We keep getting asked by robotics labs and science centres for a small robot that climbs a carpeted wall by swinging a tail like a pendulum and rocking its way up. We'd build each one to order for a single customer, about five a year. Please keep materials and shop time under roughly $1,200 apiece, so no money for tooling. Customers all have the same wall: a panel 1.2 m wide and 2.4 m high, covered in short loop-pile carpet. It should get to the top in half a minute without the tail swinging past the panel's edges, then it can rest a few minutes.

Aim for 550 g ready to run. Power is 18 V from batteries you can buy in any shop, with a motor rated 4.5 W, so labs can compare energy figures. When it catches itself, one grip has to take 18 N. It lives indoors at 10 to 35 °C. It travels in one piece in a case measuring 550 x 550 x 120 mm inside.

Every customer's carpet is a bit different, so they must be able to change the grips and try a different stride with one hex key. And whoever is standing next to it must be able to switch everything off while the tail is still swinging, without reaching into the swing.

---

Half a minute for 2.4 m is 80 mm/s. The 550 g limit is hard with shop batteries on board, so I want one motor and as little dead weight as possible. Suction and magnets do nothing on carpet. Legs with their own actuators would each need a motor and a gearhead, which breaks both mass and cost. So two fixed hooks hang in the pile, and the tail's swing rocks the body about one hook while the other lifts and catches higher up.

**What tips the body onto the next claw**

The batteries are the heaviest thing I must carry, so they become the tail's weight. Four 9 V blocks with their snaps weigh 4 × 48.4 = 194 g. Two blocks would already give 18 V. The second pair in parallel halves the current per cell and is useful as swinging mass.

I put the pack's centre 368 mm from the pivot and swing it ±60°, so it reaches 368 × sin 60° = 319 mm sideways. With the claw points 124 mm apart, the pack tips the body with 0.2 kg × (319 − 62) = 51 kg mm. About 0.34 kg of body resists with 0.34 × 62 = 21. A tail half as long gives only 19 and would not tip it without a run-up. Claws 250 mm apart would leave 39 against 43, so a much wider stride also loses.

Each cycle lifts the body by 2 × 124 × sin(rock angle). At 1.125 cycles a second, 80 mm/s needs a rock of ±17°. A full ±35° would give 160 mm/s, or 15 s for the wall.

The claws are 2 mm spring wire. The carpet pulls at most 35 mm from where the wire leaves its clamp, so 18 N gives 18 × 35 / 0.785 mm³ = 800 MPa. Good spring wire of this size has about twice that strength. Each claw lies in an L-shaped groove in a polycarbonate clamp, bedded in epoxy, so the L takes the turning moment. Four M3 screws hold each clamp on a 3 mm aluminium crossbar. Its holes repeat every 16 mm, so moving both clamps one hole inward gives a 92 mm stride.

Hung from two hooks, the robot would tip away from the wall at the top and swing in at the bottom. A curved aluminium band 112 mm below the pivot slides on the pile and stops that. A straight foot would bear on one corner, off to the side, as the body rocks. The arc runs 45° to each side, so part of it always lies underneath. It is 7075-T6, 1.5 mm thick, with triangular windows to save weight.

**Swinging the pack with a small gearhead**

At ±60° and 1.125 Hz the tail's peak speed is 424°/s and its peak acceleration 52 rad/s². The pack needs 0.2 × 0.368² × 52 = 1.4 N m at the end of the swing, and gravity supplies 0.63 of it. The drive therefore owes about 0.8 N m.

A 16 mm, 4.5 W coreless motor with a 19:1 planetary gearhead weighs about 66 g with its encoder. The gearhead allows only 0.225 N m, so it can't drive the pivot directly, and a larger one costs mass. I add a 15-tooth pinion on a 100-tooth gear, module 1, for 127:1 in all. That gives 0.225 × 6.67 × 0.95 = 1.42 N m at the tail and 616°/s unloaded.

The motor's steady torque is worth only 0.43 N m there, against about 0.57 in the swing's root mean square. That is short-time duty: half a minute at (0.57 / 0.43)² = 1.8 times the steady heat averages out with 23 s of rest, and the brief allows minutes. The winding's peak temperature has yet to be worked out from the maker's data. The controller must limit current to 1.1 A, rest the motor when it has run hot, and cut a stall after 0.5 s.

Tooth force at the limit is 0.225 / 0.0075 / cos 20° = 32 N. The gearhead must have the ball-bearing output, good for 60 N at 5 mm. I keep the mesh 5.5 mm from its face by putting the pinion's set screw on the far side of the teeth. Both gears are acetal, which runs dry. Their teeth are thinned for 0.16 mm of backlash. Acetal grows more than its housing, and at 35 °C about 0.11 mm is left.

Two 3 mm dowels, 28 mm apart, carry torque from gear to tail: 1.42 / 0.028 = 51 N each, or 3.4 MPa on 5 mm of plastic. The screws only hold the two together. The pivot runs in two flanged 6 × 13 × 5 bearings, one in the crossbar and one in the housing.

If the controller loses its zero, the tail runs past 60°. Foam wedges in the housing meet its root at 62° and brake it over the 16° before the solid stop. From top speed the pack brings ½ × 0.027 × 10.75² = 1.6 J, or 5.6 N m on average over that angle.

The tail is routed polycarbonate, 12.7 mm wide. It is 8 mm deep along the shank, 5 at the root to leave room for the cable, and 3 behind the pack to keep the cells close to the wall. A plain 8 mm bar would sway toward the wall at about 3.5 Hz. With the thin ends I expect 3 Hz, still above twice the swing's rate.

**How the pieces are made**

At five a year, every made piece comes from stock or powder. Flat metal parts are laser-cut and, where needed, bent. The housing is milled from phenolic laminate, half the weight of aluminium, with feet, bearing seat and motor slots cut in one set-up so that they stay true. The gears are hobbed. The cable anchor and tail collar are printed in nylon powder, since moulds are out.

**Power across the swinging joint**

Slip rings would add friction and cost for a joint that turns less than half a turn. Two loose silicone cores run up the tail and curl once round the pivot in a 7 mm gap. The main switch sits on the body beside the pivot, in front of the housing, while the tail swings behind it. It cuts motor and logic. Diodes keep one battery pair from charging the other, so a clamp diode on the board takes the braking energy.

**Order of assembly and service**

Bearing, dowels, stabilizer and grippers go on the crossbar first. Then come the tail with its gear and shaft, the spacer and the looped cable. The housing, with motor, thermal cut-out, pinion and foam already in it, is lowered over them onto two dowels. Anchor, board and pack follow. The motor mount rests on the end of its slot at the true centre distance, and can be eased 0.3 mm outward if the gear runs out.

**Check against the brief**

- Half a minute to the top: to be tested. It needs ±17° of rock, or ±23° at the short stride.
- Inside the 1.2 m panel: met if it starts in the middle and climbs straight; drift is to be tested. The pack's far corner is 393 mm from the pivot, so with the body's sideways rocking it needs about 0.9 m.
- 550 g: missed. I estimate 631 g; the stabilizer and the deep tail are the main excess. One battery pair must go, for 631 − 2 × 48.4 = 534 g, which leaves 16 g for the radio and the gear's guard, and is to be weighed. At the end of a 17° rock the other pair pulls with only 0.097 × (368 × sin (60° − 17°) − 62) = 18 kg mm against 21, at up to twice the current per cell, so whether momentum carries the body over on two blocks is to be tested first. If it doesn't, the pair stays, and 81 g besides the weight of radio and guard must come off elsewhere.
- 18 V, shop batteries, 4.5 W motor: met, though the swing exceeds the motor's steady torque.
- 18 N on one grip: met in the wire for a single catch. Inside its bend at the clamp's edge the stress is 1.23 × 800 = 980 MPa, against a strength of about 1,600; its life under repeated catches must be worked out before release. The clamp's edge then bears 18 + 0.63 / 0.028 = 41 N at most. The carpet's hold is to be tested.
- Case: met, 480 wide, 484 high with the cable loop, 98 deep, in 550 x 550 x 120.
- 10 to 35 °C: met for the gear mesh, with 0.11 mm of backlash left at 35 °C and the mount's easing for runout; the board's temperature is to be tested.
- Grips and stride with one hex key: met. All eight clamp screws take the same key, and a worn claw is changed with its clamp. The heads bear on polycarbonate, so they must be tightened gently, 0.12 N m above the drag of their locking patches. A plain key doesn't show that, so the customer needs a turn past contact, still to be determined.
- Switching off clear of the swing: met within arm's reach; near the top of the wall it takes a step, so there it's missed. A hand-held radio button, to be tested from the floor, must also cut the supply, as must a lost signal. Its receiver has to be fed ahead of the relay that it holds closed, and the two have yet to be chosen and given a place.
- $1,200: not costed, so not shown; parts and shop hours must be priced before release. Stock material, no moulds, one motor and bought electronics serve it.

Weak spots: the lower half of the gear is open to fluff, and needs a thin guard that isn't in the model yet. Changing cells means cutting the tape. A strike from unloaded top speed may put 1.4 to 1.6 N m through gears allowed 1.42, so the controller must cap the tail at the swing's 424°/s, where a strike gives 1.2, and a foam sample must be measured before the first run. The resettable motor fuse protects plug and wires, not a stalled winding, which relies on the controller and its watchdog. A bimetal cut-out, bedded in epoxy on the motor's case over the winding, therefore opens one motor lead at 60 °C without them. Whether it does so before the case can burn anyone is to be tested in a stall with the controller bypassed. It closes again as the case cools, so after a trip the main switch must be off before anyone reaches for the tail.

The model that follows still has four blocks, no radio and no gear guard. Those three changes hold up its release, and so do the cut-out's stall test, the claw wire's life and the costing.

design.py (build123d, millimetres) builds the pieces and their assembly, and ends with product, the parts list, where each made piece names the folder of its shop programs. Its other words: bodies: what moves as one, the first standing still; joins: how the copies of a body hold; joints: a tree, each at 0 in the pose drawn; holds_by: the pair that keeps a setting, or hand, or load; stops: copies that meet at the end of a range; couples: gears, screws, belts and cables; cables: drawn only; order: each copy with the way it comes from, and how far; show: about six seconds of the product at work; stands: false if it is held, hung or bolted down; mounted: what a wall, door or bench holds; slack: loose by nature, but captive; bends: pressed aside as the other moves; yearly: how many are made in a year; spec: the ratings, loads, sizes and flows of such a product; drives: what moves each axis; tools: tool points with their payload; unit: two parts of one bought reducer or screw. Part 1 of 3:

FILE: design.py
"""A wall climber that swings its battery tail and rocks from claw to claw.

Body and tail are laid out with x across, y up and z away from the wall, from the tail pivot on the crossbar's front face.
"""
import math

from build123d import *


SIDES = (-1, 1)
UP = (Align.CENTER, Align.CENTER, Align.MIN)
DOWN = (Align.CENTER, Align.CENTER, Align.MAX)
M2, M3, M3_CLEAR = 2, 3, 3.4
LEAD_IN = 0.3
EDGE_BREAK = 0.3  # milled on both faces of the crossbar's and the stabilizer's cut edges, for the hand and the carpet's pile
PLUG_GRIP = 0.04  # a plug's friction in its socket

PIVOT_HEIGHT = 392.4
TILT = 14
SWING = -19.5
STOP_ANGLE = 78
GAIT_ANGLE, ROCK_ANGLE, OVERSHOOT = 60, 40, 8

# Crossbar
BAR_L, BAR_H, BAR_T, BAR_R = 311, 44, 3, 5
BAR_Y = 15
SLOT_FROM, SLOT_TO, SLOT_H, SLOT_R = 60, 138, 18, 6
HOLE_FIRST, HOLE_PITCH, HOLE_COUNT = 69, 16, 6  # the claws stand 124 apart, or 92 one hole inward
HOLE_X = [HOLE_FIRST + k * HOLE_PITCH for k in range(HOLE_COUNT)]
HOLE_Y = [BAR_Y + s * HOLE_PITCH for s in SIDES]
BAR_WINDOW_AT, BAR_WINDOW, BAR_WINDOW_R = (25, 16), (40, 31), 9  # lightening windows behind the gear
BAR_LOBE_R = 11  # round the rear bearing

# Stabilizer
STAB_T, STAB_R, STAB_BAND, STAB_CENTRE = 1.5, 330, 25, 218
STAB_MID = STAB_R - STAB_BAND / 2
STAB_END_ANGLE = 45.4
STAB_DROP = 5  # the band slides on the wall, behind the crossbar
WINDOW_COUNT, WINDOW_STEP = 29, 3
WINDOW_BASE, WINDOW_HIGH, WINDOW_RAIL, WINDOW_R = 23, 21, 2.8, 1
TAB_W, TAB_R, TAB_FOOT = 29, 1.5, -7.5
NECK_ANGLE, NECK_R = 17, 9
JOG_TOP, JOG_ANGLE, JOG_R = -12, 20, 6
JOG_FOOT = JOG_TOP - STAB_DROP / math.tan(math.radians(JOG_ANGLE))
JOG_HALF = 168
SKI_R, SKI_ANGLE, SKI_L, SKI_CORNER = 6, 40, 8, 7  # each end is one straight bend, not a dish

# Claws and their clamps
WIRE_D, WIRE_R = 2, 4  # the hook's radius is the least for spring wire
CLAW_X, CLAW_Y, CLAW_HEEL = 110, 25, -6
CLAW_LEGS = [(27, 0, 90), (26.5, 180, 62), (14, 55, 16), (14, 60, 140)]  # straight, twist, bend
CLAW_LAST, POINT_L, POINT_ANGLE, POINT_LAND, POINT_FACETS = 12.5, 6, 9, 0.08, 3  # the point is ground in facets
GRIP_SPAN, GRIP_Y, GRIP_Z = 124, 54, -9  # where the crooks bear on the pile
PILE_R, YARN_D = 3.1, 1.8  # the loops of the wall's carpet that the claws hang in
CLAMP_W, CLAMP_H, CLAMP_T, CLAMP_R = 45, 43, 5, 5
CLAMP_X = HOLE_X[2]
GLUE_LINE = 0.05  # the shank is bedded in clear epoxy, flush with the clamp's back, which lies flat on the crossbar
GROOVE_W, GROOVE_DEEP = WIRE_D + 2 * GLUE_LINE, WIRE_D + GLUE_LINE
TONGUE_X, TONGUE_W, TONGUE_H, TONGUE_T, TONGUE_R = 16.5, 9, SLOT_H - 0.3, 1, 2  # pilots the clamp in the crossbar's slot
CLAMP_HOLES, CLAMP_HOLES_Y, CLAMP_HOLES_DEEP = [(-15.5, 3), (-8, 5), (2, 3)], 2, 2.5  # spare blind holes: place and diameter

# Spur stage, 100 : 15
MODULE, GEAR_TEETH, PINION_TEETH, PRESSURE_ANGLE = 1, 100, 15, 20
SHIFT, BACKLASH = 0.3, 0.08
MOTOR_Y = MODULE * (GEAR_TEETH + PINION_TEETH) / 2
SPUR_RATIO = GEAR_TEETH / PINION_TEETH
GEAR_Z, GEAR_T, GEAR_BORE = 2, 5, 7
GEAR_HUB_R, GEAR_RIM_R, GEAR_FILLET = 14, 41, 2
SPOKE_W, SPOKE_WIDE = 3, 8
REBATE_R, REBATE_W, REBATE_DEEP = 45.5, 6, 2  # lightens the rim on the wall side
ROOT_SCREW_R, INSERT_D, INSERT_L = 29, 4, 4
ROOT_SCREWS = [(s * ROOT_SCREW_R * math.sqrt(0.5), -ROOT_SCREW_R * math.sqrt(0.5)) for s in SIDES]
# Two dowels carry the torque from gear to tail, 51 N each at the peak; the screws only keep the two together
TAIL_DOWEL_D, TAIL_DOWEL_L, TAIL_DOWEL_R, TAIL_DOWEL_GRIP = 3, 10, 14, 0.03
TAIL_DOWELS = [(s * TAIL_DOWEL_R * math.sqrt(0.5),) * 2 for s in SIDES]
PINION_Z, PINION_T, PINION_BORE = 1.5, 6, 6
HUB_D, HUB_L, HUB_GRIP = 9, 4, 0.08  # brass hub, on the wall side so that the teeth lie next to the gearhead's bearing
SET_SCREW, SET_SCREW_L, SET_SCREW_Z = 2.5, 3, 8

# Tail
# Flat behind, and deepest where it is narrow. It sways toward the wall at 3 Hz, clear of twice the gait's rate, and the pack uses 7 of its 12 mm gap.
TAIL_Z, TAIL_W = GEAR_Z + GEAR_T, 12.7
ROOT_T, SHANK_T, SEAT_T = 5, 8, 3  # depths
ROOT_RAMP, SEAT_RAMP = (-25, -42), (-338, -258)  # the thin and the thick end of each
ROOT_FRONT, SHANK_FRONT, SEAT_FRONT = (TAIL_Z + t for t in (ROOT_T, SHANK_T, SEAT_T))
TAIL_L, TAIL_HEAD = 406, 15
TAIL_END = TAIL_HEAD - TAIL_L
ROOT_R, ROOT_TOP_W, ROOT_FLARE, ROOT_CORNER, TAIL_FILLET = 38, 33, 21, 6, 6
PACK_BAR_W, PACK_BAR_H, PACK_BAR_TOP, PACK_BAR_R = 64, 10, -342, 2  # two bars behind the pack

# Gear housing
HOUSE_H, HOUSE_FLOOR, HOUSE_RIM = 22, 3, 6
FLOOR_Z = HOUSE_H - HOUSE_FLOOR
FOOT_LOW, FOOT_LOW_R = (57.5, 0), 7.5
FOOT_HIGH, FOOT_HIGH_R = (47, 32), 7
FEET = [(s * x, y) for x, y in (FOOT_LOW, FOOT_HIGH) for s in SIDES]
WAIST_R, SHOULDER_X, SHOULDER_R = 14, 29.5, 20
EAR_X, EAR_R, CROWN_R, CROWN_FILLET, BOSS_R, BOSS_FILLET = 17.5, 6.5, 13, 10, 17.5, 6
POCKET_R, RIM_R, FOOT_END_X, RIM_END_Y = 52.5, 44, 40, 50  # the gear's room
RELIEF_X, RELIEF_DEEP = CLAMP_X - HOLE_PITCH - CLAMP_W / 2 - 0.5, CLAMP_T + 0.5  # lets the clamps under the low feet at the 92 spacing
LAND_R, LAND_H = 30, 1  # outside this radius the floor is thicker, for the standoffs' threads
HOUSE_WINDOW_AT, HOUSE_WINDOW, HOUSE_WINDOW_R = (22, 14), (26, 18), 7  # lightening windows under the board
MESH_TRAVEL = 0.3  # the slot's lower end stops the mount at the true centre distance; it is eased outward only if the gear runs out
DOWEL_D, DOWEL_L, DOWEL_SLIP, DOWEL_DEEP, DOWEL_TRAVEL = 2.5, 6, 2.53, 4.5, 0.6
DOWEL_SEAT = DOWEL_D - 0.02  # reamed undersize: the crossbar's holes are open to the wall, and only their grip keeps the dowels in
DOWELS = [(s * 50.6, 23) for s in SIDES]  # keep the two bearings in line: the right one in a hole, the left one in a slot

# Buffers inside the housing meet the root's flanks just past the gait, and brake the rotor over the last 16 degrees before the feet
# Microcellular polyurethane, 500 kg/m3, 0.9 MPa at a quarter squeezed. It is squeezed 51 to 71% at the stop. Its face is smeared with silicone grease, so that the flank slides.
# A strike at the tail's top speed puts 1.4 to 1.6 N m through the gears, one at the gait's top speed 1.2, and the root comes to rest just as the shank nears the foot.
BUFFER_ANGLE, BUFFER_Z, BUFFER_T, BUFFER_R = 62, TAIL_Z + 1, 5, 1.8
BUFFER_FROM, BUFFER_TO, BUFFER_BACK = 14, 29, 3  # along the flank and off it, with the tail at its stop
ABUTMENT_X, ABUTMENT_GAP, ABUTMENT_BACK, ABUTMENT_FILLET = 8, 1, 33, 5.5  # a wall from each foot backs its buffer, 340 N at most

# Pivot: two F686ZZ bearings, flanges toward the gear
BEARING_BORE, BEARING_D, BEARING_W = 6, 13, 5
BEARING_SEAT = BEARING_D - 0.01  # M7
BEARING_FLANGE_D, BEARING_FLANGE_T, INNER_RING_D = 15, 1.1, 8.2
SHAFT_Z = BEARING_FLANGE_T - BEARING_W
SHAFT_L, SHAFT_BORE = FLOOR_Z - 2 * SHAFT_Z, 4  # hollow, to save weight
COLLAR_D, SEAT_FIT, PILOT_LEAD, END_PLAY = 9, 0.08, 0.2, 0.25
REAR_JOURNAL, FRONT_JOURNAL = BEARING_BORE + 0.005, BEARING_BORE - 0.01  # k5 locates the shaft; g6 floats, so the housing lifts off by hand
SPACER_L, SPACER_BORE = FLOOR_Z - BEARING_FLANGE_T - ROOT_FRONT - END_PLAY, 6.1

# Motor mount
MOUNT_T, MOUNT_EAR_W, MOUNT_D, MOUNT_H, MOUNT_FLOOR, MOUNT_FILLET = 3, 9, 19, 15, 2, 4
MOUNT_Z = PINION_Z + PINION_T + 0.5  # the cup reaches down to the pinion: the mesh is 5.5 from the gearhead's face
MOUNT_EAR_Z, MOUNT_SCREW_L = FLOOR_Z - MOUNT_T - MOUNT_Z, HOUSE_FLOOR + MOUNT_T
MOUNT_BORE, MOUNT_PLAY = 16.1, 0.2  # seat of the 16 mm gearhead

# Gearmotor, 16 mm, from the gearhead's face
MOTOR_Z = MOUNT_Z + MOUNT_FLOOR
MOTOR_D, GEARHEAD_L, MOTOR_L, GEARHEAD_RATIO = 16, 19, 43.5, 19
PILOT_D, PILOT_L, FACE_PCD, FACE_SCREW, FACE_CLEAR, FACE_DEEP = 9, 1, 13, 1.6, 1.8, 3.5
FACE_SCREW_L, FACE_HEAD, FACE_HEAD_RIM = 5, 3, 0.2  # countersunk, to clear the pinion
OUTPUT_D, OUTPUT_L, OUTPUT_FLAT, ROTOR_D = 3, 12, 0.2, 1.5
RING_D, SUN_D, PLANET_D, PLANET_T, CARRIER_D, CARRIER_T = 13, 3.2, 4.7, 3.5, 11, 2  # planetary stages
STAGE_Z = (5.2, 11)
ORBIT_R = (RING_D + SUN_D) / 4
MOTOR_END = GEARHEAD_L + MOTOR_L
TAG_Z, TAG_R, TAG_ANGLES = MOTOR_END - 2, 10.5, (35, 5)
ENCODER_D, ENCODER_T, ENCODER_BOARD_D, ENCODER_BOARD_T = 26, 4.5, 22, 1.2
ENCODER_TOP = MOTOR_END + ENCODER_T + ENCODER_BOARD_T
DISC_D, DISC_Z, DISC_HUB_D = 18, MOTOR_END + 9.5, 7
ENCODER_PLUG_ANGLE, ENCODER_PLUG_R, ENCODER_PITCH = -54, 16, 1.25
MOTOR_TORQUE, GEARHEAD_LIMIT, MOTOR_RPM = 0.0044, 0.225, 13000  # N m rated, N m at the gearhead, unloaded
GEARHEAD_EFFICIENCY, SPUR_EFFICIENCY = 0.81, 0.95
VOLTS, MOTOR_AMPS, CONTROLLER_AMPS, ENCODER_AMPS = 18, 0.5, 0.1, 0.02
CUTOUT_W, CUTOUT_T, CUTOUT_L, CUTOUT_Z, CUTOUT_PITCH = 7.5, 4, 20, 34, 3.6  # thermal cut-out, on the can over the winding

# Control board
BOARD_W, BOARD_H, BOARD_T, BOARD_Y, BOARD_R = 76, 50, 1.6, 17, 1
BOARD_INSET, BOARD_HOLE, STANDOFF_L, STANDOFF_AF = 3.5, 2.2, 5, 4
BOARD_HOLES = [(s * (BOARD_W / 2 - BOARD_INSET), BOARD_Y + t * (BOARD_H / 2 - BOARD_INSET)) for s in SIDES for t in SIDES]
STANDOFF_THREAD = HOUSE_FLOOR + LAND_H
BOARD_Z = HOUSE_H + STANDOFF_L
BOARD_TOP = BOARD_Z + BOARD_T
PIN_D, PIN_HOLE, PIN_L, HEADER_PITCH = 0.64, 1, 2.8, 2.54
BRIDGE_AT = (-35.6, 22)  # middle of the tab's back; TO-220-11
BRIDGE_W, BRIDGE_T, BRIDGE_TAB_T, BRIDGE_LIFT, BRIDGE_BODY_H, BRIDGE_H, BRIDGE_SCREW_Z = 20, 4.5, 1.6, 3, 10.7, 20.5, 17.5
BRIDGE_PINS = [(9.58 - 5.08 * (k % 2), 1.7 * (k - 5)) for k in range(11)]
SINK_T, SINK_FROM, SINK_TO, SINK_Z, SINK_H = 3.5, -15, 13, 2.5, 19
FIN_L, FIN_T, FIN_PITCH, FIN_COUNT = 10, 4, 6.5, 3
SINK_SCREW, SINK_CORE, SINK_THREAD, SINK_DRILLED = 2.5, 2.05, 4.5, 6
REGULATOR_AT = (-11.5, 27)  # middle of the tab; TO-263
WING_L, WING_SPAN, WING_H, WING_T, WING_FOOT, WING_ROOF = 15, 26, 9.5, 0.5, (5.7, 8), 11.5
SUPPLY_AT = (-27.5, 37.5)
SUPPLY_PINS = [(s * HEADER_PITCH / 2, 0) for s in SIDES]
SUPPLY_Z, SUPPLY_PLUG_FROM, SUPPLY_PLUG_TO, SUPPLY_SLEEVE_TO = 3.5, 3, 18, 24
HARNESS_AT, HARNESS_PITCH, HARNESS_PIN, HARNESS_HOLE = (-31, 3), 2, 0.5, 0.85  # Hirose DF11-6DP-2DSA
HARNESS_W, HARNESS_L, HARNESS_H, HARNESS_WALL, HARNESS_FLOOR = 5, 8, 7, 0.6, 2
HARNESS_PINS = [(-s * HARNESS_PITCH / 2, k * HARNESS_PITCH) for k in (1, 0, -1) for s in SIDES]
HARNESS_PLUG_TOP, BOOT_END, BOOT_D = 11, (4, 8, 24), 5
CAN_AT, CAN_D, CAN_H, CAN_SEAT, CAN_SEAT_H = (-21.5, 1.5), 10, 10.5, 10.3, 2.2
LINK_PADS = [(-30.5, 34.2), (-22, 37.5)]

# Cable anchor, which also shuts the main switch in against the housing, lever outward
ANCHOR_AT, ANCHOR_W, ANCHOR_L, ANCHOR_H, ANCHOR_WALL, PRINT_PLAY = (49, 11.3), 17, 15.5, 9, 1, 0.5
ANCHOR_EAR_AT, ANCHOR_EAR_W, ANCHOR_SEAT, ANCHOR_CLEAR = (-2.5, 10), 5.5, 3, 2.4  # two low ears
ANCHOR_EARS = [(ANCHOR_EAR_AT[0], s * ANCHOR_EAR_AT[1]) for s in SIDES]
ANCHOR_SCREWS = [(ANCHOR_AT[0] + x, ANCHOR_AT[1] + y) for x, y in ANCHOR_EARS]
SWITCH_L, SWITCH_W, SWITCH_H, SWITCH_TRAVEL = 12.7, 6.9, 8, 4  # 3 A slide switch
LEVER_L, LEVER_W, LEVER_H = 4, 3, 4
LUG_PITCH, LUG_W, LUG_T, LUG_L = 4.7, 1.2, 0.4, 3.2
SWITCH_X = ANCHOR_W / 2 - ANCHOR_WALL - SWITCH_H
LUG_ROOM, TIE_BAR_W, TIE_BAR_T = 11.6, 3.5, 2.5  # the cable is tied to a bar beside the lugs' window
TIE_W, TIE_T, TIE_X, TIE_Y = 2.5, 1, (TIE_BAR_W - ANCHOR_W) / 2, -3

# On the tail
LEAD_D, SIGNAL_D, TAPE_T, TAPE_W = 1.6, 1, 0.2, 28
COVER_FROM, COVER_TO = -48, -333
COVER_FRONT = SHANK_FRONT + TAPE_T
CABLE_BAND_Y, PLUG_BAND_Y, SPLICE_BAND_Y = -66, -139.5, -241
TWIN_X, TWIN_GAP = 1.8, 1.7
CLIP_Y, CLIP_W, CLIP_L, CLIP_H, CLIP_GAP, STRAP_T = -164, 22, 10, 13, 0.6, 2  # a strap behind the tail clamps the collar
CLIP_SCREW_X, CLIP_PILOT, CLIP_PILOT_DEEP, CLIP_CLEAR = 8.7, 1.7, 9.5, 2.5
CHANNEL_W, CHANNEL_H = 5, 3.2
INLINE_X, INLINE_W, INLINE_H, INLINE_L = 1, 7.4, 4.4, 17  # each half of the in-line connector; the middle band covers their joint
INLINE_NOSE, INLINE_KEY = (5.4, 8, 2.6), (1.2, 8, 1)
INLINE_Y = CLIP_Y + CLIP_L / 2 + INLINE_L
SLEEVE_W, SLEEVE_H, SLEEVE_L = 5, 3.2, 26
SPLICE_D, SPLICE_L, SPLICE_Y, DIODE_L, DIODE_Y = 3.6, 10, -234, 9, -250  # under the lowest band
DIODE_X = (0, SPLICE_D)
FUSE_D, FUSE_L = 2.8, 9  # in each plus lead where it leaves its snap

# Pack: four IEC 6LR61 blocks
CELL_W, CELL_T, CELL_CASE, CELL_H, CELL_R, CELL_COUNT = 26.5, 17, 46.2, 48.5, 2.2, 4
CELL_PITCH, CELL_STUD, CELL_SOCKET = 12.7, 5.8, 8.6
CELL_RIM, CELL_RECESS, CELL_SEAM = 1.3, 0.5, 0.3  # the jacket is rolled over both ends, and closes down its front
SNAP_L, SNAP_W, SNAP_TOP, SNAP_BOSS, SNAP_BOSS_H = 26, 13, 51.7, (17, 7), 0.6
CELL_X = [(k - (CELL_COUNT - 1) / 2) * CELL_T for k in range(CELL_COUNT)]
WRAP_Y, PLUS_LEADS = -366.5, [(1, 1), (3, -1)]  # the cell and the side of its snap


def corners(sketch, *spots):
    """The corners of a sketch that lie nearest to the spots."""
    return [sketch.vertices().sort_by_distance((x, y, 0))[0] for x, y in spots]


def both(*spots):
    return [(s * x, y) for x, y in spots for s in SIDES]


def rims(part, diameter, *heights):
    """The circular edges of one diameter at the given heights."""
    return [e for e in part.edges().filter_by(GeomType.CIRCLE) if abs(2 * e.radius - diameter) < 1e-4 and any(abs(e.arc_center.Z - z) < 1e-4 for z in heights)]


def crossbar_outline():
    with BuildSketch() as plate:
        with Locations((0, BAR_Y)):
            RectangleRounded(BAR_L, BAR_H, BAR_R)
        Circle(BAR_LOBE_R)
        fillet(corners(plate, *both((BAR_LOBE_R, BAR_Y - BAR_H / 2))), BAR_R)
        with Locations(both(((SLOT_FROM + SLOT_TO) / 2, BAR_Y))):
            RectangleRounded(SLOT_TO - SLOT_FROM, SLOT_H, SLOT_R, mode=Mode.SUBTRACT)
        with Locations(both(BAR_WINDOW_AT)):
            RectangleRounded(*BAR_WINDOW, BAR_WINDOW_R, mode=Mode.SUBTRACT)
    return plate.sketch


BAR_TAPPED = both(*[(x, y) for x in HOLE_X for y in HOLE_Y]) + FEET


def make_crossbar():
    outline = crossbar_outline()
    with BuildPart() as bar:
        extrude(outline, amount=BAR_T)
        with Locations(BAR_TAPPED):
            Hole(M3 / 2)
        with Locations(DOWELS):
            Hole(DOWEL_SEAT / 2)
        Hole(BEARING_SEAT / 2)
        chamfer(rims(bar, BEARING_SEAT, BAR_T), LEAD_IN)
    return bar.part


TAB_SCREWS = both(*[(x, y) for x in HOLE_X[-2:] for y in HOLE_Y])  # their tips run out one pitch, 1.5 short of the wall
SKI_ROOT = (STAB_MID * math.sin(math.radians(STAB_END_ANGLE)), STAB_CENTRE - STAB_MID * math.cos(math.radians(STAB_END_ANGLE)))


def stabilizer_outline(stretch=0):
    """Band, necks and tabs without the ski tips; stretch is the length that the joggle takes up."""
    outer, inner, top = BAR_L / 2, BAR_L / 2 - TAB_W, BAR_Y + BAR_H / 2 + stretch
    foot, slope = TAB_FOOT + stretch, math.tan(math.radians(NECK_ANGLE))
    sunk = [(x + slope * (TAB_FOOT - y), y) for x, y in ((outer, -45), (inner, -62))]
    with BuildSketch() as plate:
        with Locations((0, STAB_CENTRE)):
            Circle(STAB_R)
            Circle(STAB_R - STAB_BAND, mode=Mode.SUBTRACT)
        reach = 2 * STAB_R
        half = reach * math.tan(math.radians(STAB_END_ANGLE))
        Polygon((0, STAB_CENTRE), (-half, STAB_CENTRE - reach), (half, STAB_CENTRE - reach), align=None, mode=Mode.INTERSECT)
        for s in SIDES:
            Polygon(*[(s * x, y) for x, y in ((outer, top), (inner, top), (inner, foot), sunk[1], sunk[0], (outer, foot))][::s], align=None)
        fillet(corners(plate, *both(*sunk)), NECK_R)
        fillet(corners(plate, *both((outer, top), (inner, top))), TAB_R)
        with BuildSketch(mode=Mode.PRIVATE) as window:
            Polygon((-WINDOW_BASE / 2, 0), (WINDOW_BASE / 2, 0), (0, WINDOW_HIGH), align=None)
            fillet(window.vertices(), WINDOW_R)
        for k in range(WINDOW_COUNT):
            base = STAB_R - WINDOW_RAIL if k % 2 else STAB_R - STAB_BAND + WINDOW_RAIL
            spot = Pos(0, STAB_CENTRE) * Rot(0, 0, (k - WINDOW_COUNT // 2) * WINDOW_STEP) * Pos(0, -base) * Rot(0, 0, 0 if k % 2 else 180)
            add(spot * window.sketch, mode=Mode.SUBTRACT)
        with Locations([(x, y + stretch) for x, y in TAB_SCREWS]):
            Circle(M3_CLEAR / 2, mode=Mode.SUBTRACT)
    return plate.sketch


def ski_tip():
    """A turned-up end; it leaves the band along +x."""
    rise = math.radians(SKI_ANGLE)
    bend_axis = Axis((0, 0, SKI_R + STAB_T), (0, -1, 0))
    flange = Plane(origin=((SKI_R + STAB_T) * math.sin(rise), 0, (SKI_R + STAB_T) * (1 - math.cos(rise))), x_dir=(math.cos(rise), 0, math.sin(rise)), z_dir=(-math.sin(rise), 0, math.cos(rise)))
    with BuildPart() as tip:
        with BuildSketch(Plane.YZ):
            Rectangle(STAB_BAND, STAB_T, align=(Align.CENTER, Align.MIN))
        revolve(axis=bend_axis, revolution_arc=SKI_ANGLE)
        with BuildSketch(flange) as end:
            Rectangle(SKI_L, STAB_BAND, align=(Align.MIN, Align.CENTER))
            fillet(end.vertices().group_by(Axis.X)[-1], SKI_CORNER)
        extrude(amount=STAB_T)
    return tip.part


def make_stabilizer():
    outline, tip = stabilizer_outline(), ski_tip()
    lag = STAB_T * math.tan(math.radians(JOG_ANGLE / 2))
    with BuildPart() as form:
        with BuildSketch(Plane.YZ) as joggle:
            back = [(-STAB_R, 0), (JOG_FOOT, 0), (JOG_TOP, STAB_DROP), (BAR_H, STAB_DROP)]
            front = [(y - lag, z + STAB_T) for y, z in back]
            Polygon(*back, *front[::-1], align=None)
            fillet(corners(joggle, back[1], front[2]), JOG_R + STAB_T)
            fillet(corners(joggle, back[2], front[1]), JOG_R)
        extrude(amount=JOG_HALF, both=True)
        with Locations(both((JOG_HALF + STAB_R / 2, 0))):
            Box(STAB_R, STAB_R, STAB_T, align=UP)
    with BuildPart() as stabilizer:
        extrude(outline, amount=2 * STAB_DROP, both=True)
        add(form.part, mode=Mode.INTERSECT)
        for s in SIDES:
            add(Pos(s * SKI_ROOT[0], SKI_ROOT[1]) * Rot(0, 0, 90 - s * (90 - STAB_END_ANGLE)) * tip)
    return stabilizer.part


def claw_run(side):
    """The wire's centre line from its heel: straights and bends as runs of points, then the last straight's start, heading and inner side."""
    at, heading, toward, runs = Vector(0, 0, 0), Vector(0, 1, 0), Vector(-side, 0, 0), []
    for straight, twist, bend in CLAW_LEGS:
        runs.append((at, at + heading * straight))
        at = runs[-1][-1]
        toward = toward.rotate(Axis((0, 0, 0), heading), side * twist)
        hinge, centre = Axis((0, 0, 0), heading.cross(toward)), at + toward * WIRE_R
        runs.append(tuple(centre + (at - centre).rotate(hinge, a) for a in (0, bend / 2, bend)))
        at, heading, toward = runs[-1][-1], heading.rotate(hinge, bend), toward.rotate(hinge, bend)
    return runs, at, heading, toward


def claw_facets(side):
    """The flats of the point: z out of each, x back along the wire."""
    _, at, heading, toward = claw_run(side)
    tip = Plane(at + heading * CLAW_LAST, x_dir=-toward, z_dir=heading).location
    return [tip * Rot(0, 0, k * 360 / POINT_FACETS) * Pos(POINT_LAND, 0) * Rot(0, 90 - POINT_ANGLE, 0) * Pos(POINT_L / 2, 0) for k in range(POINT_FACETS)]


def claw(side):
    runs, at, heading, _ = claw_run(side)
    with BuildPart() as wire:
        with BuildLine() as path:
            for run in (*runs, (at, at + heading * CLAW_LAST)):
                Line(*run) if len(run) == 2 else ThreePointArc(*run)
        with BuildSketch(Plane.XZ):
            Circle(WIRE_D / 2)
        sweep(path=path.wire())
        with Locations(claw_facets(side)):
            Box(POINT_L + 1, WIRE_D + 1, WIRE_D, align=UP, mode=Mode.SUBTRACT)
    return wire.part


def make_right_claw():
    return claw(1)


def make_left_claw():
    return claw(-1)


CLAMP_SCREWS = [(s * HOLE_PITCH, t * HOLE_PITCH) for s in SIDES for t in SIDES]


def groove_line(past):
    """The middle of the right clamp's groove, running past its edges."""
    x, y = CLAW_X - CLAMP_X, CLAW_Y - BAR_Y
    with BuildLine() as line:
        FilletPolyline((x, -CLAMP_H / 2 - past), (x, y), (-CLAMP_W / 2 - past, y), radius=WIRE_R)
    return line.line


def tongue_outline():
    with BuildSketch() as tongue:
        with Locations((TONGUE_X, 0)):
            RectangleRounded(TONGUE_W, TONGUE_H, TONGUE_R)
    return tongue.sketch


def make_right_clamp():
    line, tongue, half = groove_line(1), tongue_outline(), GROOVE_W / 2
    with BuildPart() as clamp:
        with BuildSketch():
            RectangleRounded(CLAMP_W, CLAMP_H, CLAMP_R)
        extrude(amount=CLAMP_T)
        extrude(tongue, amount=-TONGUE_T)
        chamfer(clamp.faces().sort_by(Axis.Z)[0].edges(), LEAD_IN)
        with BuildSketch(Plane.XZ.offset(CLAMP_H / 2 + 1).shift_origin((CLAW_X - CLAMP_X, -CLAMP_H / 2 - 1, 0))) as groove:
            flank = [(half + 2 * LEAD_IN, -LEAD_IN), (half, LEAD_IN), (half, GROOVE_DEEP)]
            Polygon(*flank, *[(-x, z) for x, z in flank[::-1]], align=None)
            fillet(groove.vertices().group_by(Axis.Y)[-1], WIRE_D / 2)
        sweep(path=Wire(line.edges()), mode=Mode.SUBTRACT)
        with Locations(CLAMP_SCREWS):
            Hole(M3_CLEAR / 2)
        for x, d in CLAMP_HOLES:
            with Locations((x, CLAMP_HOLES_Y, CLAMP_T)):
                Cylinder(d / 2, CLAMP_HOLES_DEEP, align=DOWN, mode=Mode.SUBTRACT)
    return clamp.part


def make_left_clamp():
    right = make_right_clamp()
    with BuildPart() as clamp:
        mirror(right, about=Plane.YZ)
    return clamp.part


def tip_radius(teeth, shift):
    return MODULE * (teeth / 2 + 1 + shift)


def tooth_outline(teeth, shift):
    """An involute spur outline with a tooth on +x."""
    pitch, pressure = MODULE * teeth / 2, math.radians(PRESSURE_ANGLE)
    base, root, tip = pitch * math.cos(pressure), pitch - MODULE * (1.25 - shift), tip_radius(teeth, shift)
    involute = lambda a: math.tan(a) - a
    thick = MODULE * (math.pi / 2 + 2 * shift * math.tan(pressure)) - BACKLASH
    half = lambda r: thick / (2 * pitch) + involute(pressure) - involute(math.acos(min(base / r, 1)))
    polar = lambda r, a: (r * math.cos(a), r * math.sin(a))
    low, step, edges = max(base, root), 2 * math.pi / teeth, []
    flank = (low, (low + tip) / 2, tip)
    for a in (k * step for k in range(teeth)):
        edges += [Edge.make_three_point_arc(*[polar(r, a + s * half(r)) for r in flank]) for s in SIDES]
        edges += [Edge.make_line(polar(root, a + s * half(low)), polar(low, a + s * half(low))) for s in SIDES if low > root]
        edges.append(Edge.make_three_point_arc(polar(tip, a - half(tip)), polar(tip, a), polar(tip, a + half(tip))))
        edges.append(Edge.make_three_point_arc(polar(root, a + half(low)), polar(root, a + step / 2), polar(root, a + step - half(low))))
    face = Face(Wire(edges))
    return face if face.normal_at().Z > 0 else -face


def gear_windows():
    with BuildSketch() as windows:
        Circle(GEAR_RIM_R)
        Circle(GEAR_HUB_R, mode=Mode.SUBTRACT)
        for angle in range(0, 180, 45):
            Rectangle(3 * GEAR_RIM_R, SPOKE_WIDE if angle % 90 else SPOKE_W, rotation=angle, mode=Mode.SUBTRACT)
        fillet(windows.vertices(), GEAR_FILLET)
    return windows.sketch


def make_tail_gear():
    teeth, windows = tooth_outline(GEAR_TEETH, -SHIFT), gear_windows()
    with BuildPart() as gear:
        extrude(teeth, amount=GEAR_T)
        extrude(windows, amount=GEAR_T, mode=Mode.SUBTRACT)
        with BuildSketch():
            Circle(REBATE_R)
            Circle(REBATE_R - REBATE_W, mode=Mode.SUBTRACT)
        extrude(amount=REBATE_DEEP, mode=Mode.SUBTRACT)
        with Locations(ROOT_SCREWS):
            Hole(INSERT_D / 2)
        with Locations(TAIL_DOWELS):
            Hole((TAIL_DOWEL_D - TAIL_DOWEL_GRIP) / 2)
        Hole(GEAR_BORE / 2)
        chamfer(rims(gear, GEAR_BORE, 0) + rims(gear, TAIL_DOWEL_D - TAIL_DOWEL_GRIP, 0), LEAD_IN)
    return gear.part


def make_pinion():
    teeth = tooth_outline(PINION_TEETH, SHIFT)
    with BuildPart() as pinion:
        extrude(teeth, amount=PINION_T)
        Hole(PINION_BORE / 2)
        chamfer(rims(pinion, PINION_BORE, PINION_T), LEAD_IN)
    return pinion.part


def make_pinion_hub():
    with BuildPart() as hub:
        Cylinder((PINION_BORE + HUB_GRIP) / 2, PINION_T, align=UP)  # knurled into the pinion
        with Locations((0, 0, PINION_T)):
            Cylinder(HUB_D / 2, HUB_L, align=UP)
        Hole(OUTPUT_D / 2)
        chamfer(rims(hub, PINION_BORE + HUB_GRIP, 0) + rims(hub, HUB_D, PINION_T + HUB_L) + rims(hub, OUTPUT_D, 0), LEAD_IN)
        with BuildSketch(Plane.YZ):
            with Locations((0, SET_SCREW_Z)):
                Circle(SET_SCREW / 2)
        extrude(amount=HUB_D, mode=Mode.SUBTRACT)
    return hub.part


# Diameter and end of each step: rear journal, collar, gear seat, tail pilot, front journal
SHAFT_STEPS = [(REAR_JOURNAL, BEARING_W), (COLLAR_D, GEAR_Z - SHAFT_Z), (GEAR_BORE + SEAT_FIT, TAIL_Z - SHAFT_Z - 0.2), (GEAR_BORE - SEAT_FIT, ROOT_FRONT - SHAFT_Z - 0.2), (FRONT_JOURNAL, SHAFT_L)]


def make_pivot_shaft():
    with BuildPart() as shaft:
        start = 0
        for d, end in SHAFT_STEPS:
            with Locations((0, 0, start)):
                Cylinder(d / 2, end - start, align=UP)
            start = end
        Hole(SHAFT_BORE / 2)
        chamfer(rims(shaft, REAR_JOURNAL, 0) + rims(shaft, FRONT_JOURNAL, SHAFT_L), LEAD_IN)
        chamfer(rims(shaft, *SHAFT_STEPS[3]), PILOT_LEAD)
    return shaft.part


def make_pivot_spacer():
    with BuildPart() as spacer:
        Cylinder(COLLAR_D / 2, SPACER_L, align=UP)
        Hole(SPACER_BORE / 2)
        chamfer(rims(spacer, SPACER_BORE, SPACER_L) + rims(spacer, COLLAR_D, SPACER_L), LEAD_IN)
    return spacer.part


def tail_outline():
    flare = math.tan(math.radians(ROOT_FLARE))
    wide = lambda y: ROOT_TOP_W / 2 + flare * (TAIL_HEAD - y)
    with BuildSketch() as plate:
        Polygon((wide(TAIL_HEAD), TAIL_HEAD), (-wide(TAIL_HEAD), TAIL_HEAD), (-wide(-2 * ROOT_R), -2 * ROOT_R), (wide(-2 * ROOT_R), -2 * ROOT_R), align=None)
        Circle(ROOT_R, mode=Mode.INTERSECT)
        fillet(plate.vertices(), ROOT_CORNER)
        Rectangle(TAIL_W, -TAIL_END, align=(Align.CENTER, Align.MAX))
        with Locations((0, PACK_BAR_TOP - PACK_BAR_H / 2), (0, TAIL_END + PACK_BAR_H / 2)):
            RectangleRounded(PACK_BAR_W, PACK_BAR_H, PACK_BAR_R)
        fillet(corners(plate, *both(*[(TAIL_W / 2, y) for y in (-ROOT_R, PACK_BAR_TOP, PACK_BAR_TOP - PACK_BAR_H, TAIL_END + PACK_BAR_H)])), TAIL_FILLET)
    return plate.sketch


# Each thin end of the tail: its thickness, its ramp and the tail's end there
TAIL_ENDS = [(ROOT_T, ROOT_RAMP, TAIL_HEAD), (SEAT_T, SEAT_RAMP, TAIL_END)]


def make_tail():
    outline = tail_outline()
    with BuildPart() as tail:
        extrude(outline, amount=SHANK_T)
        for t, (thin, thick), end in TAIL_ENDS:
            with BuildSketch(Plane.YZ):
                Polygon((end, t), (thin, t), (thick, SHANK_T), (end, SHANK_T), align=None)
            extrude(amount=PACK_BAR_W, both=True, mode=Mode.SUBTRACT)
        with Locations(ROOT_SCREWS):
            Hole(M3_CLEAR / 2)
        with Locations(TAIL_DOWELS):
            Hole(TAIL_DOWEL_D / 2)
        Hole(GEAR_BORE / 2)
    return tail.part


# The root's right flank with the tail at its stop: x along it, y off it
FLANK_R = ROOT_TOP_W / 2 * math.cos(math.radians(ROOT_FLARE)) + TAIL_HEAD * math.sin(math.radians(ROOT_FLARE))
FLANK_ANGLE = STOP_ANGLE + ROOT_FLARE - 90
FLANK = Rot(0, 0, FLANK_ANGLE) * Pos(0, FLANK_R)


def buffer_outline():
    """A wedge, whose face lies flat on the flank as the two meet."""
    travel = math.radians(STOP_ANGLE - BUFFER_ANGLE)
    face = [(x, FLANK_R / math.cos(travel) - FLANK_R - x * math.tan(travel)) for x in (BUFFER_FROM, BUFFER_TO)]
    with BuildSketch() as wedge:
        Polygon(*face, (BUFFER_TO, BUFFER_BACK), (BUFFER_FROM, BUFFER_BACK), align=None)
        fillet(wedge.vertices().group_by(Axis.Y)[-1], BUFFER_R)
    return wedge.sketch


def make_stop_buffer():
    outline = buffer_outline()
    with BuildPart() as buffer:
        extrude(outline, amount=BUFFER_T)
    return buffer.part


def housing_outline():
    side, top = FOOT_HIGH[0] + FOOT_HIGH_R, FOOT_HIGH[1] + FOOT_HIGH_R
    lean = math.atan2(SHOULDER_X - EAR_X, MOTOR_Y - top) + math.asin(-EAR_R / math.hypot(SHOULDER_X - EAR_X, MOTOR_Y - top))
    ear = (EAR_X + EAR_R * math.cos(lean), MOTOR_Y + EAR_R * math.sin(lean))
    right = [(FOOT_LOW[0], -FOOT_LOW_R), (side, 0), (side, FOOT_HIGH[1]), (FOOT_HIGH[0], top), (SHOULDER_X, top), ear]
    with BuildSketch() as plate:
        Polygon(*right, *[(-x, y) for x, y in right[::-1]], align=None)
        for spot, r in ((FOOT_LOW, FOOT_LOW_R), (FOOT_HIGH, FOOT_HIGH_R), ((EAR_X, MOTOR_Y), EAR_R)):
            with Locations(both(spot)):
                Circle(r)
        with Locations((0, MOTOR_Y)):
            Circle(CROWN_R)
        Circle(BOSS_R)
        fillet(corners(plate, *both((side, FOOT_LOW_R))), WAIST_R)
        fillet(corners(plate, *both((SHOULDER_X, top))), SHOULDER_R)
        fillet(corners(plate, *both((CROWN_R, MOTOR_Y + EAR_R / 2))), CROWN_FILLET)
        fillet(corners(plate, *both((BOSS_R, -FOOT_LOW_R))), BOSS_FILLET)
    return plate.sketch


def housing_room(radius, half, fan, abutments=True):
    """What is milled away behind the housing: the gear's circle, a fan for the tail, and the way to the pinion, less the buffers' abutments."""
    reach, stop = 2 * POCKET_R, math.radians(fan)
    apex = (TAIL_W / 2 + 2 * TAPE_T) / math.sin(stop)
    lean, face = math.radians(FLANK_ANGLE), FLANK_R + ABUTMENT_GAP
    front = [(x, face / math.cos(lean) + x * math.tan(lean)) for x in (ABUTMENT_X, POCKET_R)]
    with BuildSketch() as room:
        Circle(radius)
        if abutments:
            Polygon(*front, (POCKET_R, reach), (-POCKET_R, reach), *[(-x, y) for x, y in front[::-1]], align=None, mode=Mode.SUBTRACT)
            Rectangle(2 * ABUTMENT_X, reach, align=(Align.CENTER, Align.MIN))
        Polygon((0, apex), (-reach, apex - reach / math.tan(stop)), (0, -reach), (reach, apex - reach / math.tan(stop)), align=None)
        with Locations((0, ABUTMENT_BACK)):
            Rectangle(2 * half, reach, align=(Align.CENTER, Align.MIN))
        with Locations((0, RIM_END_Y)):
            Rectangle(2 * reach, reach, align=(Align.CENTER, Align.MIN))
        if abutments:
            along = lean + math.asin(face / radius)
            fillet(corners(room, *both((radius * math.cos(along), radius * math.sin(along)), (half, ABUTMENT_BACK))), ABUTMENT_FILLET)
    return room.sketch


HOUSE_ROOMS = [((POCKET_R, FOOT_END_X, STOP_ANGLE, False), BUFFER_Z), ((POCKET_R, FOOT_END_X, STOP_ANGLE), HOUSE_H - HOUSE_RIM),
               ((RIM_R, EAR_X, STOP_ANGLE), FLOOR_Z - LAND_H), ((LAND_R, EAR_X, 45), FLOOR_Z)]
BUFFER_SEATS = [Pos(0, 0, BUFFER_Z + BUFFER_T) * Rot(0, 180, 0) * FLANK, Pos(0, 0, BUFFER_Z) * FLANK]  # the left one is turned over


def mount_slots():
    with BuildSketch() as slots:
        with Locations((0, MOTOR_Y + MESH_TRAVEL / 2)):
            SlotOverall(MOUNT_D + MESH_TRAVEL, MOUNT_D + MOUNT_PLAY, rotation=90)
            with Locations(both((EAR_X, 0))):
                SlotCenterToCenter(MESH_TRAVEL, M3_CLEAR, rotation=90)
    return slots.sketch


def housing_windows():
    with BuildSketch() as windows:
        with Locations(both(HOUSE_WINDOW_AT)):
            RectangleRounded(*HOUSE_WINDOW, HOUSE_WINDOW_R)
    return windows.sketch


def dowel_seats():
    with BuildSketch() as seats:
        with Locations(DOWELS[0]):
            SlotCenterToCenter(DOWEL_TRAVEL, DOWEL_SLIP)
        with Locations(DOWELS[1]):
            Circle(DOWEL_SLIP / 2)
    return seats.sketch


def make_gear_housing():
    outline, slots, windows, seats = housing_outline(), mount_slots(), housing_windows(), dowel_seats()
    rooms, buffer = [(housing_room(*sizes), deep) for sizes, deep in reversed(HOUSE_ROOMS)], make_stop_buffer()
    with BuildPart() as housing:
        extrude(outline, amount=HOUSE_H)
        for room, deep in rooms:
            extrude(room, amount=deep, mode=Mode.SUBTRACT)
        with Locations(both((RELIEF_X + FOOT_LOW_R / 2, 0))):
            Box(FOOT_LOW_R, 3 * FOOT_LOW_R, RELIEF_DEEP, align=UP, mode=Mode.SUBTRACT)
        with Locations(BUFFER_SEATS):
            add(buffer, mode=Mode.SUBTRACT)
        for opening in (slots, windows):
            extrude(opening, amount=HOUSE_H, mode=Mode.SUBTRACT)
        with Locations(FEET):
            Hole(M3_CLEAR / 2)
        with Locations(BOARD_HOLES + ANCHOR_SCREWS):
            Hole(M2 / 2)
        extrude(seats, amount=DOWEL_DEEP, mode=Mode.SUBTRACT)
        Hole(BEARING_SEAT / 2)
        mouths = [e for e in housing.edges().group_by(Axis.Z)[0] if any(math.dist(tuple(e @ 0.5)[:2], spot) < DOWEL_D for spot in DOWELS)]
        chamfer(rims(housing, BEARING_SEAT, FLOOR_Z) + mouths, LEAD_IN)
    return housing.part


def mount_outline():
    with BuildSketch() as plate:
        SlotCenterToCenter(2 * EAR_X, MOUNT_EAR_W)
        Circle(MOUNT_D / 2)
        fillet(corners(plate, *both(*[(MOUNT_D / 2, s * MOUNT_EAR_W / 2) for s in SIDES])), MOUNT_FILLET)
    return plate.sketch


FACE_SCREWS = both((FACE_PCD / 2, 0))


def make_motor_mount():
    outline = mount_outline()
    with BuildPart() as mount:
        extrude(Pos(0, 0, MOUNT_EAR_Z) * outline, amount=MOUNT_T)
        Cylinder(MOUNT_D / 2, MOUNT_H, align=UP)
        with Locations((0, 0, MOUNT_FLOOR)):
            Cylinder(MOUNT_BORE / 2, MOUNT_H, align=UP, mode=Mode.SUBTRACT)
        Hole(PILOT_D / 2)  # takes the gearhead's pilot
        with Locations(Rot(180, 0, 0)), Locations(FACE_SCREWS):
            CounterSinkHole(FACE_CLEAR / 2, FACE_HEAD / 2 + FACE_HEAD_RIM, MOUNT_FLOOR, counter_sink_angle=90)
        with Locations(both((EAR_X, 0))):
            Hole(M3 / 2)
        chamfer(rims(mount, MOUNT_BORE, MOUNT_H) + rims(mount, MOUNT_D, MOUNT_H), LEAD_IN)
    return mount.part


def moved(spots, by):
    return [(x + by[0], y + by[1]) for x, y in spots]


def make_control_board():
    with BuildPart() as board:
        with BuildSketch():
            with Locations((0, BOARD_Y)):
                RectangleRounded(BOARD_W, BOARD_H, BOARD_R)
        extrude(amount=BOARD_T)
        with Locations(BOARD_HOLES):
            Hole(BOARD_HOLE / 2)
        with Locations(moved(BRIDGE_PINS, BRIDGE_AT) + moved(SUPPLY_PINS, SUPPLY_AT) + LINK_PADS):
            Hole(PIN_HOLE / 2)
        with Locations(moved(HARNESS_PINS, HARNESS_AT)):
            Hole(HARNESS_HOLE / 2)
    return board.part


def sink_outline():
    with BuildSketch() as section:
        with Locations((0, SINK_FROM)):
            Rectangle(SINK_T, SINK_TO - SINK_FROM, align=(Align.MAX, Align.MIN))
        with Locations([(0, -k * FIN_PITCH) for k in range(FIN_COUNT)]):
            Rectangle(SINK_T + FIN_L, FIN_T, align=(Align.MAX, Align.CENTER))
    return section.sketch


def make_bridge_heat_sink():
    outline = sink_outline()
    with BuildPart() as sink:
        extrude(outline, amount=SINK_H)
        with Locations(Plane.YZ.location * Pos(0, BRIDGE_SCREW_Z - SINK_Z)):
            Cylinder(SINK_SCREW / 2, SINK_THREAD, align=DOWN, mode=Mode.SUBTRACT)
            Cylinder(SINK_CORE / 2, SINK_DRILLED, align=DOWN, mode=Mode.SUBTRACT)
    return sink.part

def make_cable_anchor():
    left, right = (Align.MIN, Align.CENTER, Align.MIN), (Align.MAX, Align.CENTER, Align.MIN)
    with BuildPart() as anchor:
        Box(ANCHOR_W, ANCHOR_L, ANCHOR_H, align=UP)
        fillet(anchor.edges().filter_by(Axis.Z), 1)
        with BuildSketch():
            with Locations((ANCHOR_EAR_AT[0], 0)):
                SlotCenterToCenter(2 * ANCHOR_EAR_AT[1], ANCHOR_EAR_W, rotation=90)
        extrude(amount=ANCHOR_SEAT)
        with Locations(ANCHOR_EARS):
            Hole(ANCHOR_CLEAR / 2)
        with Locations((SWITCH_X + SWITCH_H, 0)):
            Box(SWITCH_H + PRINT_PLAY / 2, SWITCH_L + PRINT_PLAY / 2, SWITCH_W + PRINT_PLAY / 2, align=right, mode=Mode.SUBTRACT)
            Box(ANCHOR_WALL, LEVER_L + SWITCH_TRAVEL + 2 * PRINT_PLAY, (SWITCH_W + LEVER_W) / 2 + PRINT_PLAY, align=left, mode=Mode.SUBTRACT)
        with Locations((SWITCH_X, 0)):
            Box(ANCHOR_W, LUG_ROOM, ANCHOR_H - TIE_BAR_T, align=right, mode=Mode.SUBTRACT)
            Box(SWITCH_X + ANCHOR_W / 2 - TIE_BAR_W, LUG_ROOM, ANCHOR_H, align=right, mode=Mode.SUBTRACT)
    return anchor.part


def make_tail_collar():
    """Backs up the connector and guides the pack's leads; from the tail's back face, which the strap lies on."""
    with BuildPart() as collar:
        with Locations((0, 0, CLIP_GAP)):
            Box(CLIP_W, CLIP_L, CLIP_H - CLIP_GAP, align=UP)
        fillet(collar.edges().filter_by(Axis.Y).group_by(Axis.Z)[-1], 2)
        Box(TAIL_W + PRINT_PLAY, CLIP_L, SHANK_T + TAPE_T, align=UP, mode=Mode.SUBTRACT)
        with Locations((INLINE_X, 0)):
            Box(CHANNEL_W, CLIP_L, SHANK_T + TAPE_T + CHANNEL_H, align=UP, mode=Mode.SUBTRACT)
        with Locations(both((CLIP_SCREW_X, 0))):
            Cylinder(CLIP_PILOT / 2, CLIP_PILOT_DEEP, align=UP, mode=Mode.SUBTRACT)
    return collar.part


def make_collar_strap():
    with BuildPart() as strap:
        with BuildSketch():
            RectangleRounded(CLIP_W, CLIP_L, 1)
        extrude(amount=STRAP_T)
        with Locations(both((CLIP_SCREW_X, 0))):
            Hole(CLIP_CLEAR / 2)
    return strap.part


# Bought parts. Screws that run in metal have a nylon locking patch
# Tail and clamp screws bear on polycarbonate: each is run down with a dial driver, then seated 0.12 N m above what its patch took. That gives 200 N, and 12 MPa under the head


def button_screw(length):
    """ISO 7380 M3."""
    with BuildPart() as screw:
        with BuildSketch(Plane.XZ):
            with BuildLine():
                Polyline((1.3, 1.65), (0, 1.65), (0, -length), (1.15, -length), (M3 / 2, 0.35 - length), (M3 / 2, 0), (2.85, 0), (2.85, 0.25))
                RadiusArc((2.85, 0.25), (1.3, 1.65), -3.3)
            make_face()
        revolve(axis=Axis.Z)
        with BuildSketch(Plane.XY.offset(1.65)):
            RegularPolygon(1, 6, major_radius=False)
        extrude(amount=-1.1, mode=Mode.SUBTRACT)
    return screw.part


def make_mount_screw():
    """ISO 7380-2 M3: its flange bridges the slot."""
    plain = button_screw(MOUNT_SCREW_L)
    with BuildPart() as screw:
        add(plain)
        Cylinder(3.45, 0.5, align=UP)
    return screw.part


def cap_screw(d, length):
    """ISO 4762."""
    head, key = {2: (3.8, 1.5), 2.5: (4.5, 2)}[d]
    with BuildPart() as screw:
        Cylinder(head / 2, d, align=UP)
        Cylinder(d / 2, length, align=DOWN)
        chamfer(rims(screw, head, d) + rims(screw, d, -length), d / 10)
        with BuildSketch(Plane.XY.offset(d)):
            RegularPolygon(key / 2, 6, major_radius=False)
        extrude(amount=-0.55 * d, mode=Mode.SUBTRACT)
    return screw.part


def make_gearhead_screw():
    """ISO 7046 M1.6, from the top of its head."""
    cone = (FACE_HEAD - FACE_SCREW) / 2
    with BuildPart() as screw:
        Cylinder(FACE_SCREW / 2, FACE_SCREW_L, align=DOWN)
        Cylinder(FACE_HEAD / 2, FACE_HEAD_RIM, align=DOWN)
        with Locations((0, 0, -FACE_HEAD_RIM)):
            Cone(FACE_SCREW / 2, FACE_HEAD / 2, cone, align=DOWN)
        for angle in (0, 90):
            Box(1.6, 0.35, 0.7, rotation=(0, 0, angle), align=DOWN, mode=Mode.SUBTRACT)
    return screw.part


def make_set_screw():
    with BuildPart() as screw:
        Cylinder(SET_SCREW / 2, SET_SCREW_L, align=DOWN)
        chamfer(rims(screw, SET_SCREW, -SET_SCREW_L), 0.3)
        with BuildSketch():
            RegularPolygon(0.65, 6, major_radius=False)
        extrude(amount=-1.2, mode=Mode.SUBTRACT)
    return screw.part


def make_collar_screw():
    with BuildPart() as screw:
        Cylinder(2.1, 1.8, align=UP)
        fillet(rims(screw, 4.2, 1.8), 0.8)
        Cylinder(1.1, 7.7, align=DOWN)
        with Locations((0, 0, -9.5)):
            Cone(0.2, 1.1, 1.8, align=UP)
        with Locations((0, 0, 1.8)):
            for angle in (0, 90):
                Box(2.2, 0.5, 1, rotation=(0, 0, angle), align=DOWN, mode=Mode.SUBTRACT)
    return screw.part


def ring(outside, bore, length, align=UP):
    with BuildPart() as part:
        Cylinder(outside / 2, length, align=align)
        Hole(bore / 2)
    return part.part


def dowel_pin(d, length):
    """ISO 2338."""
    with BuildPart() as dowel:
        Cylinder(d / 2, length, align=UP)
        chamfer(dowel.edges().filter_by(GeomType.CIRCLE), d / 10)
    return dowel.part


def make_standoff():
    with BuildPart() as standoff:
        with BuildSketch():
            RegularPolygon(STANDOFF_AF / 2, 6, major_radius=False)
        extrude(amount=STANDOFF_L)
        Cylinder(M2 / 2, STANDOFF_THREAD, align=DOWN)
        with Locations((0, 0, STANDOFF_L)):
            Cylinder(M2 / 2, 3.5, align=DOWN, mode=Mode.SUBTRACT)
    return standoff.part


def make_bearing_outer_ring():
    """With its shields; the flange is at z = 0."""
    with BuildPart() as outer:
        Cylinder(BEARING_D / 2, BEARING_W, align=UP)
        Cylinder(BEARING_FLANGE_D / 2, BEARING_FLANGE_T, align=UP)
        Hole(INNER_RING_D / 2 + 0.05)
        with Locations((0, 0, 0), (0, 0, BEARING_W)):
            Cylinder(5.6, 0.6, mode=Mode.SUBTRACT)
    return outer.part


def make_gearhead_case():
    with BuildPart() as case:
        Cylinder(MOTOR_D / 2, GEARHEAD_L, align=UP)
        Cylinder(PILOT_D / 2 - 0.015, PILOT_L, align=DOWN)
        with Locations((0, 0, STAGE_Z[0] - 0.1)):
            Cylinder(RING_D / 2, GEARHEAD_L, align=UP, mode=Mode.SUBTRACT)  # ring gear
        Hole(OUTPUT_D / 2 + 0.02)
        with Locations(FACE_SCREWS):
            Cylinder(FACE_SCREW / 2, FACE_DEEP, align=UP, mode=Mode.SUBTRACT)
    return case.part


def carrier(z):
    """A planet carrier with its three planets, at their pitch sizes."""
    with BuildPart() as stage:
        with Locations((0, 0, z)):
            Cylinder(CARRIER_D / 2, CARRIER_T, align=UP)
        with Locations((0, 0, z + CARRIER_T)), PolarLocations(ORBIT_R, 3):
            Cylinder(PLANET_D / 2, PLANET_T, align=UP)
    return stage.part


def make_gearhead_output():
    stage = carrier(STAGE_Z[0])
    with BuildPart() as output:
        add(stage)
        with Locations((0, 0, -OUTPUT_L)):
            Cylinder(OUTPUT_D / 2 - 0.005, OUTPUT_L + STAGE_Z[0], align=UP)
        with Locations((OUTPUT_D / 2 - OUTPUT_FLAT, 0, -OUTPUT_L)):
            Box(1, OUTPUT_D, OUTPUT_L - 2, align=(Align.MIN, Align.CENTER, Align.MIN), mode=Mode.SUBTRACT)
    return output.part


def make_gearhead_first_stage():
    stage = carrier(STAGE_Z[1])
    with BuildPart() as first:
        add(stage)
        with Locations((0, 0, STAGE_Z[1])):
            Cylinder(SUN_D / 2, STAGE_Z[1] - STAGE_Z[0] - CARRIER_T - 0.1, align=DOWN)
    return first.part


def make_motor_stator():
    """Can, end bells, inner magnet, brushes and two solder tags."""
    with BuildPart() as stator:
        with Locations((0, 0, GEARHEAD_L)):
            Cylinder(MOTOR_D / 2, MOTOR_L, align=UP)
        with Locations((0, 0, GEARHEAD_L + 3)):
            Cylinder(7, MOTOR_L - 7, align=UP, mode=Mode.SUBTRACT)
            Cylinder(5.5, 28, align=UP)
        with Locations((0, 0, MOTOR_END - 7)), PolarLocations(4.8, 2):
            Box(5.4, 2, 2)
        for angle in TAG_ANGLES:
            with Locations(Rot(0, 0, angle) * Pos(TAG_R, 0, TAG_Z)):
                Box(3, 1.5, 0.6, align=(Align.MAX, Align.CENTER, Align.CENTER))
        with Locations((0, 0, MOTOR_END)):
            Hole(ROTOR_D / 2 + 0.02)
    return stator.part


def make_motor_rotor():
    """Sun gear, shaft, ironless winding and commutator"""
    sun_z = STAGE_Z[1] + CARRIER_T + 0.1
    with BuildPart() as rotor:
        with Locations((0, 0, GEARHEAD_L + 4)):
            Cylinder(6.7, 30, align=UP)
            Cylinder(5.8, 28, align=UP, mode=Mode.SUBTRACT)
        with Locations((0, 0, GEARHEAD_L + 34)):
            Cylinder(2, 5.4, align=UP)
        with Locations((0, 0, sun_z)):
            Cylinder(SUN_D / 2, PLANET_T, align=UP)
            Cylinder(ROTOR_D / 2, DISC_Z + 1.5 - sun_z, align=UP)
    return rotor.part


def make_thermal_cutout():
    """With the epoxy that beds it on the motor's can; both leads leave toward the encoder."""
    with BuildPart() as cutout:
        with Locations((-MOTOR_D / 2 - CUTOUT_T, 0, CUTOUT_Z)):
            Box(CUTOUT_T + 1, CUTOUT_W, CUTOUT_L, align=(Align.MIN, Align.CENTER, Align.MIN))
        Cylinder(MOTOR_D / 2, MOTOR_END, align=UP, mode=Mode.SUBTRACT)
    return cutout.part


def make_encoder_base():
    with BuildPart() as base:
        with Locations((0, 0, MOTOR_END)):
            Cylinder(ENCODER_D / 2, ENCODER_T, align=UP)
            Hole(2)
        chamfer(rims(base, ENCODER_D, MOTOR_END, MOTOR_END + ENCODER_T), 0.6)
    return base.part


def make_encoder_board():
    with BuildPart() as board:
        with Locations((0, 0, ENCODER_TOP)):
            Cylinder(ENCODER_BOARD_D / 2, ENCODER_BOARD_T, align=DOWN)
            with PolarLocations(6.5, 1, 120):
                Box(3, 4.5, 1.7, align=UP)  # reflective sensor
            with PolarLocations(9.7, 3, 160, 120):
                Box(1.2, 2, 0.8, align=UP)
            Hole(2)
    return board.part


def make_encoder_disc():
    with BuildPart() as disc:
        with Locations((0, 0, DISC_Z)):
            Cylinder(DISC_D / 2, 0.5, align=UP)
            Cylinder(DISC_HUB_D / 2, 3)
        with Locations((0, 0, DISC_Z + 0.5)), PolarLocations(DISC_HUB_D / 2 + 0.6, 3, 40):
            Box(1, 0.4, 0.5, align=DOWN, mode=Mode.SUBTRACT)  # slits round the hub
        with Locations((0, 0, DISC_Z + 1.5)):
            Cylinder(2, 0.5, align=DOWN, mode=Mode.SUBTRACT)
            Hole(ROTOR_D / 2)
    return disc.part


def make_encoder_socket():
    """Four poles at 1.25 pitch; its mouth faces +x."""
    with BuildPart() as socket:
        with Locations((7.5, 0, ENCODER_TOP)):
            Box(5.5, 8, 3.4, align=(Align.MIN, Align.CENTER, Align.MIN))
        with Locations((9.5, 0, ENCODER_TOP + 0.5)):
            Box(3.5, 6.6, 2.4, align=(Align.MIN, Align.CENTER, Align.MIN), mode=Mode.SUBTRACT)
    return socket.part


def make_encoder_plug():
    with BuildPart() as plug:
        with Locations((ENCODER_PLUG_R, 0, ENCODER_TOP + 1.7)):
            Box(ENCODER_PLUG_R - 9.5, 6.6 + PLUG_GRIP, 2.4, align=(Align.MAX, Align.CENTER, Align.CENTER))
            Box(1.5, 7.6, 3, align=(Align.MAX, Align.CENTER, Align.CENTER))
    return plug.part


def make_h_bridge():
    """Upright, its tab's back on x = 0 and the board's top on z = 0."""
    back = (Align.MIN, Align.CENTER, Align.MIN)
    with BuildPart() as bridge:
        with Locations((0, 0, BRIDGE_LIFT)):
            Box(BRIDGE_T, BRIDGE_W, BRIDGE_BODY_H, align=back)
            Box(BRIDGE_TAB_T, BRIDGE_W, BRIDGE_H - BRIDGE_LIFT, align=back)
        chamfer(bridge.edges().filter_by(Axis.X).group_by(Axis.Z)[-1], 2.5)
        with BuildSketch(Plane.YZ):
            with Locations((0, BRIDGE_SCREW_Z)):
                Circle(1.6)
        extrude(amount=BRIDGE_TAB_T, mode=Mode.SUBTRACT)
        for x, y in BRIDGE_PINS:
            with Locations((x, y, -PIN_L)):
                Box(0.4, PIN_D, PIN_L + BRIDGE_LIFT + 0.4, align=UP)
            with Locations((x, y, BRIDGE_LIFT)):
                Box(x - BRIDGE_T / 2, PIN_D, 0.4, align=(Align.MAX, Align.CENTER, Align.MIN))
    return bridge.part


def make_regulator():
    with BuildPart() as regulator:
        Box(9.4, 10, 1.3, align=UP)
        with Locations((1, 0, 0)):
            Box(8.6, 10, 4.4, align=UP)
        with Locations([(7.9, k * HEADER_PITCH, 0) for k in (-1, 0, 1)]):
            Box(5.4, 0.9, 0.5, align=UP)
    return regulator.part
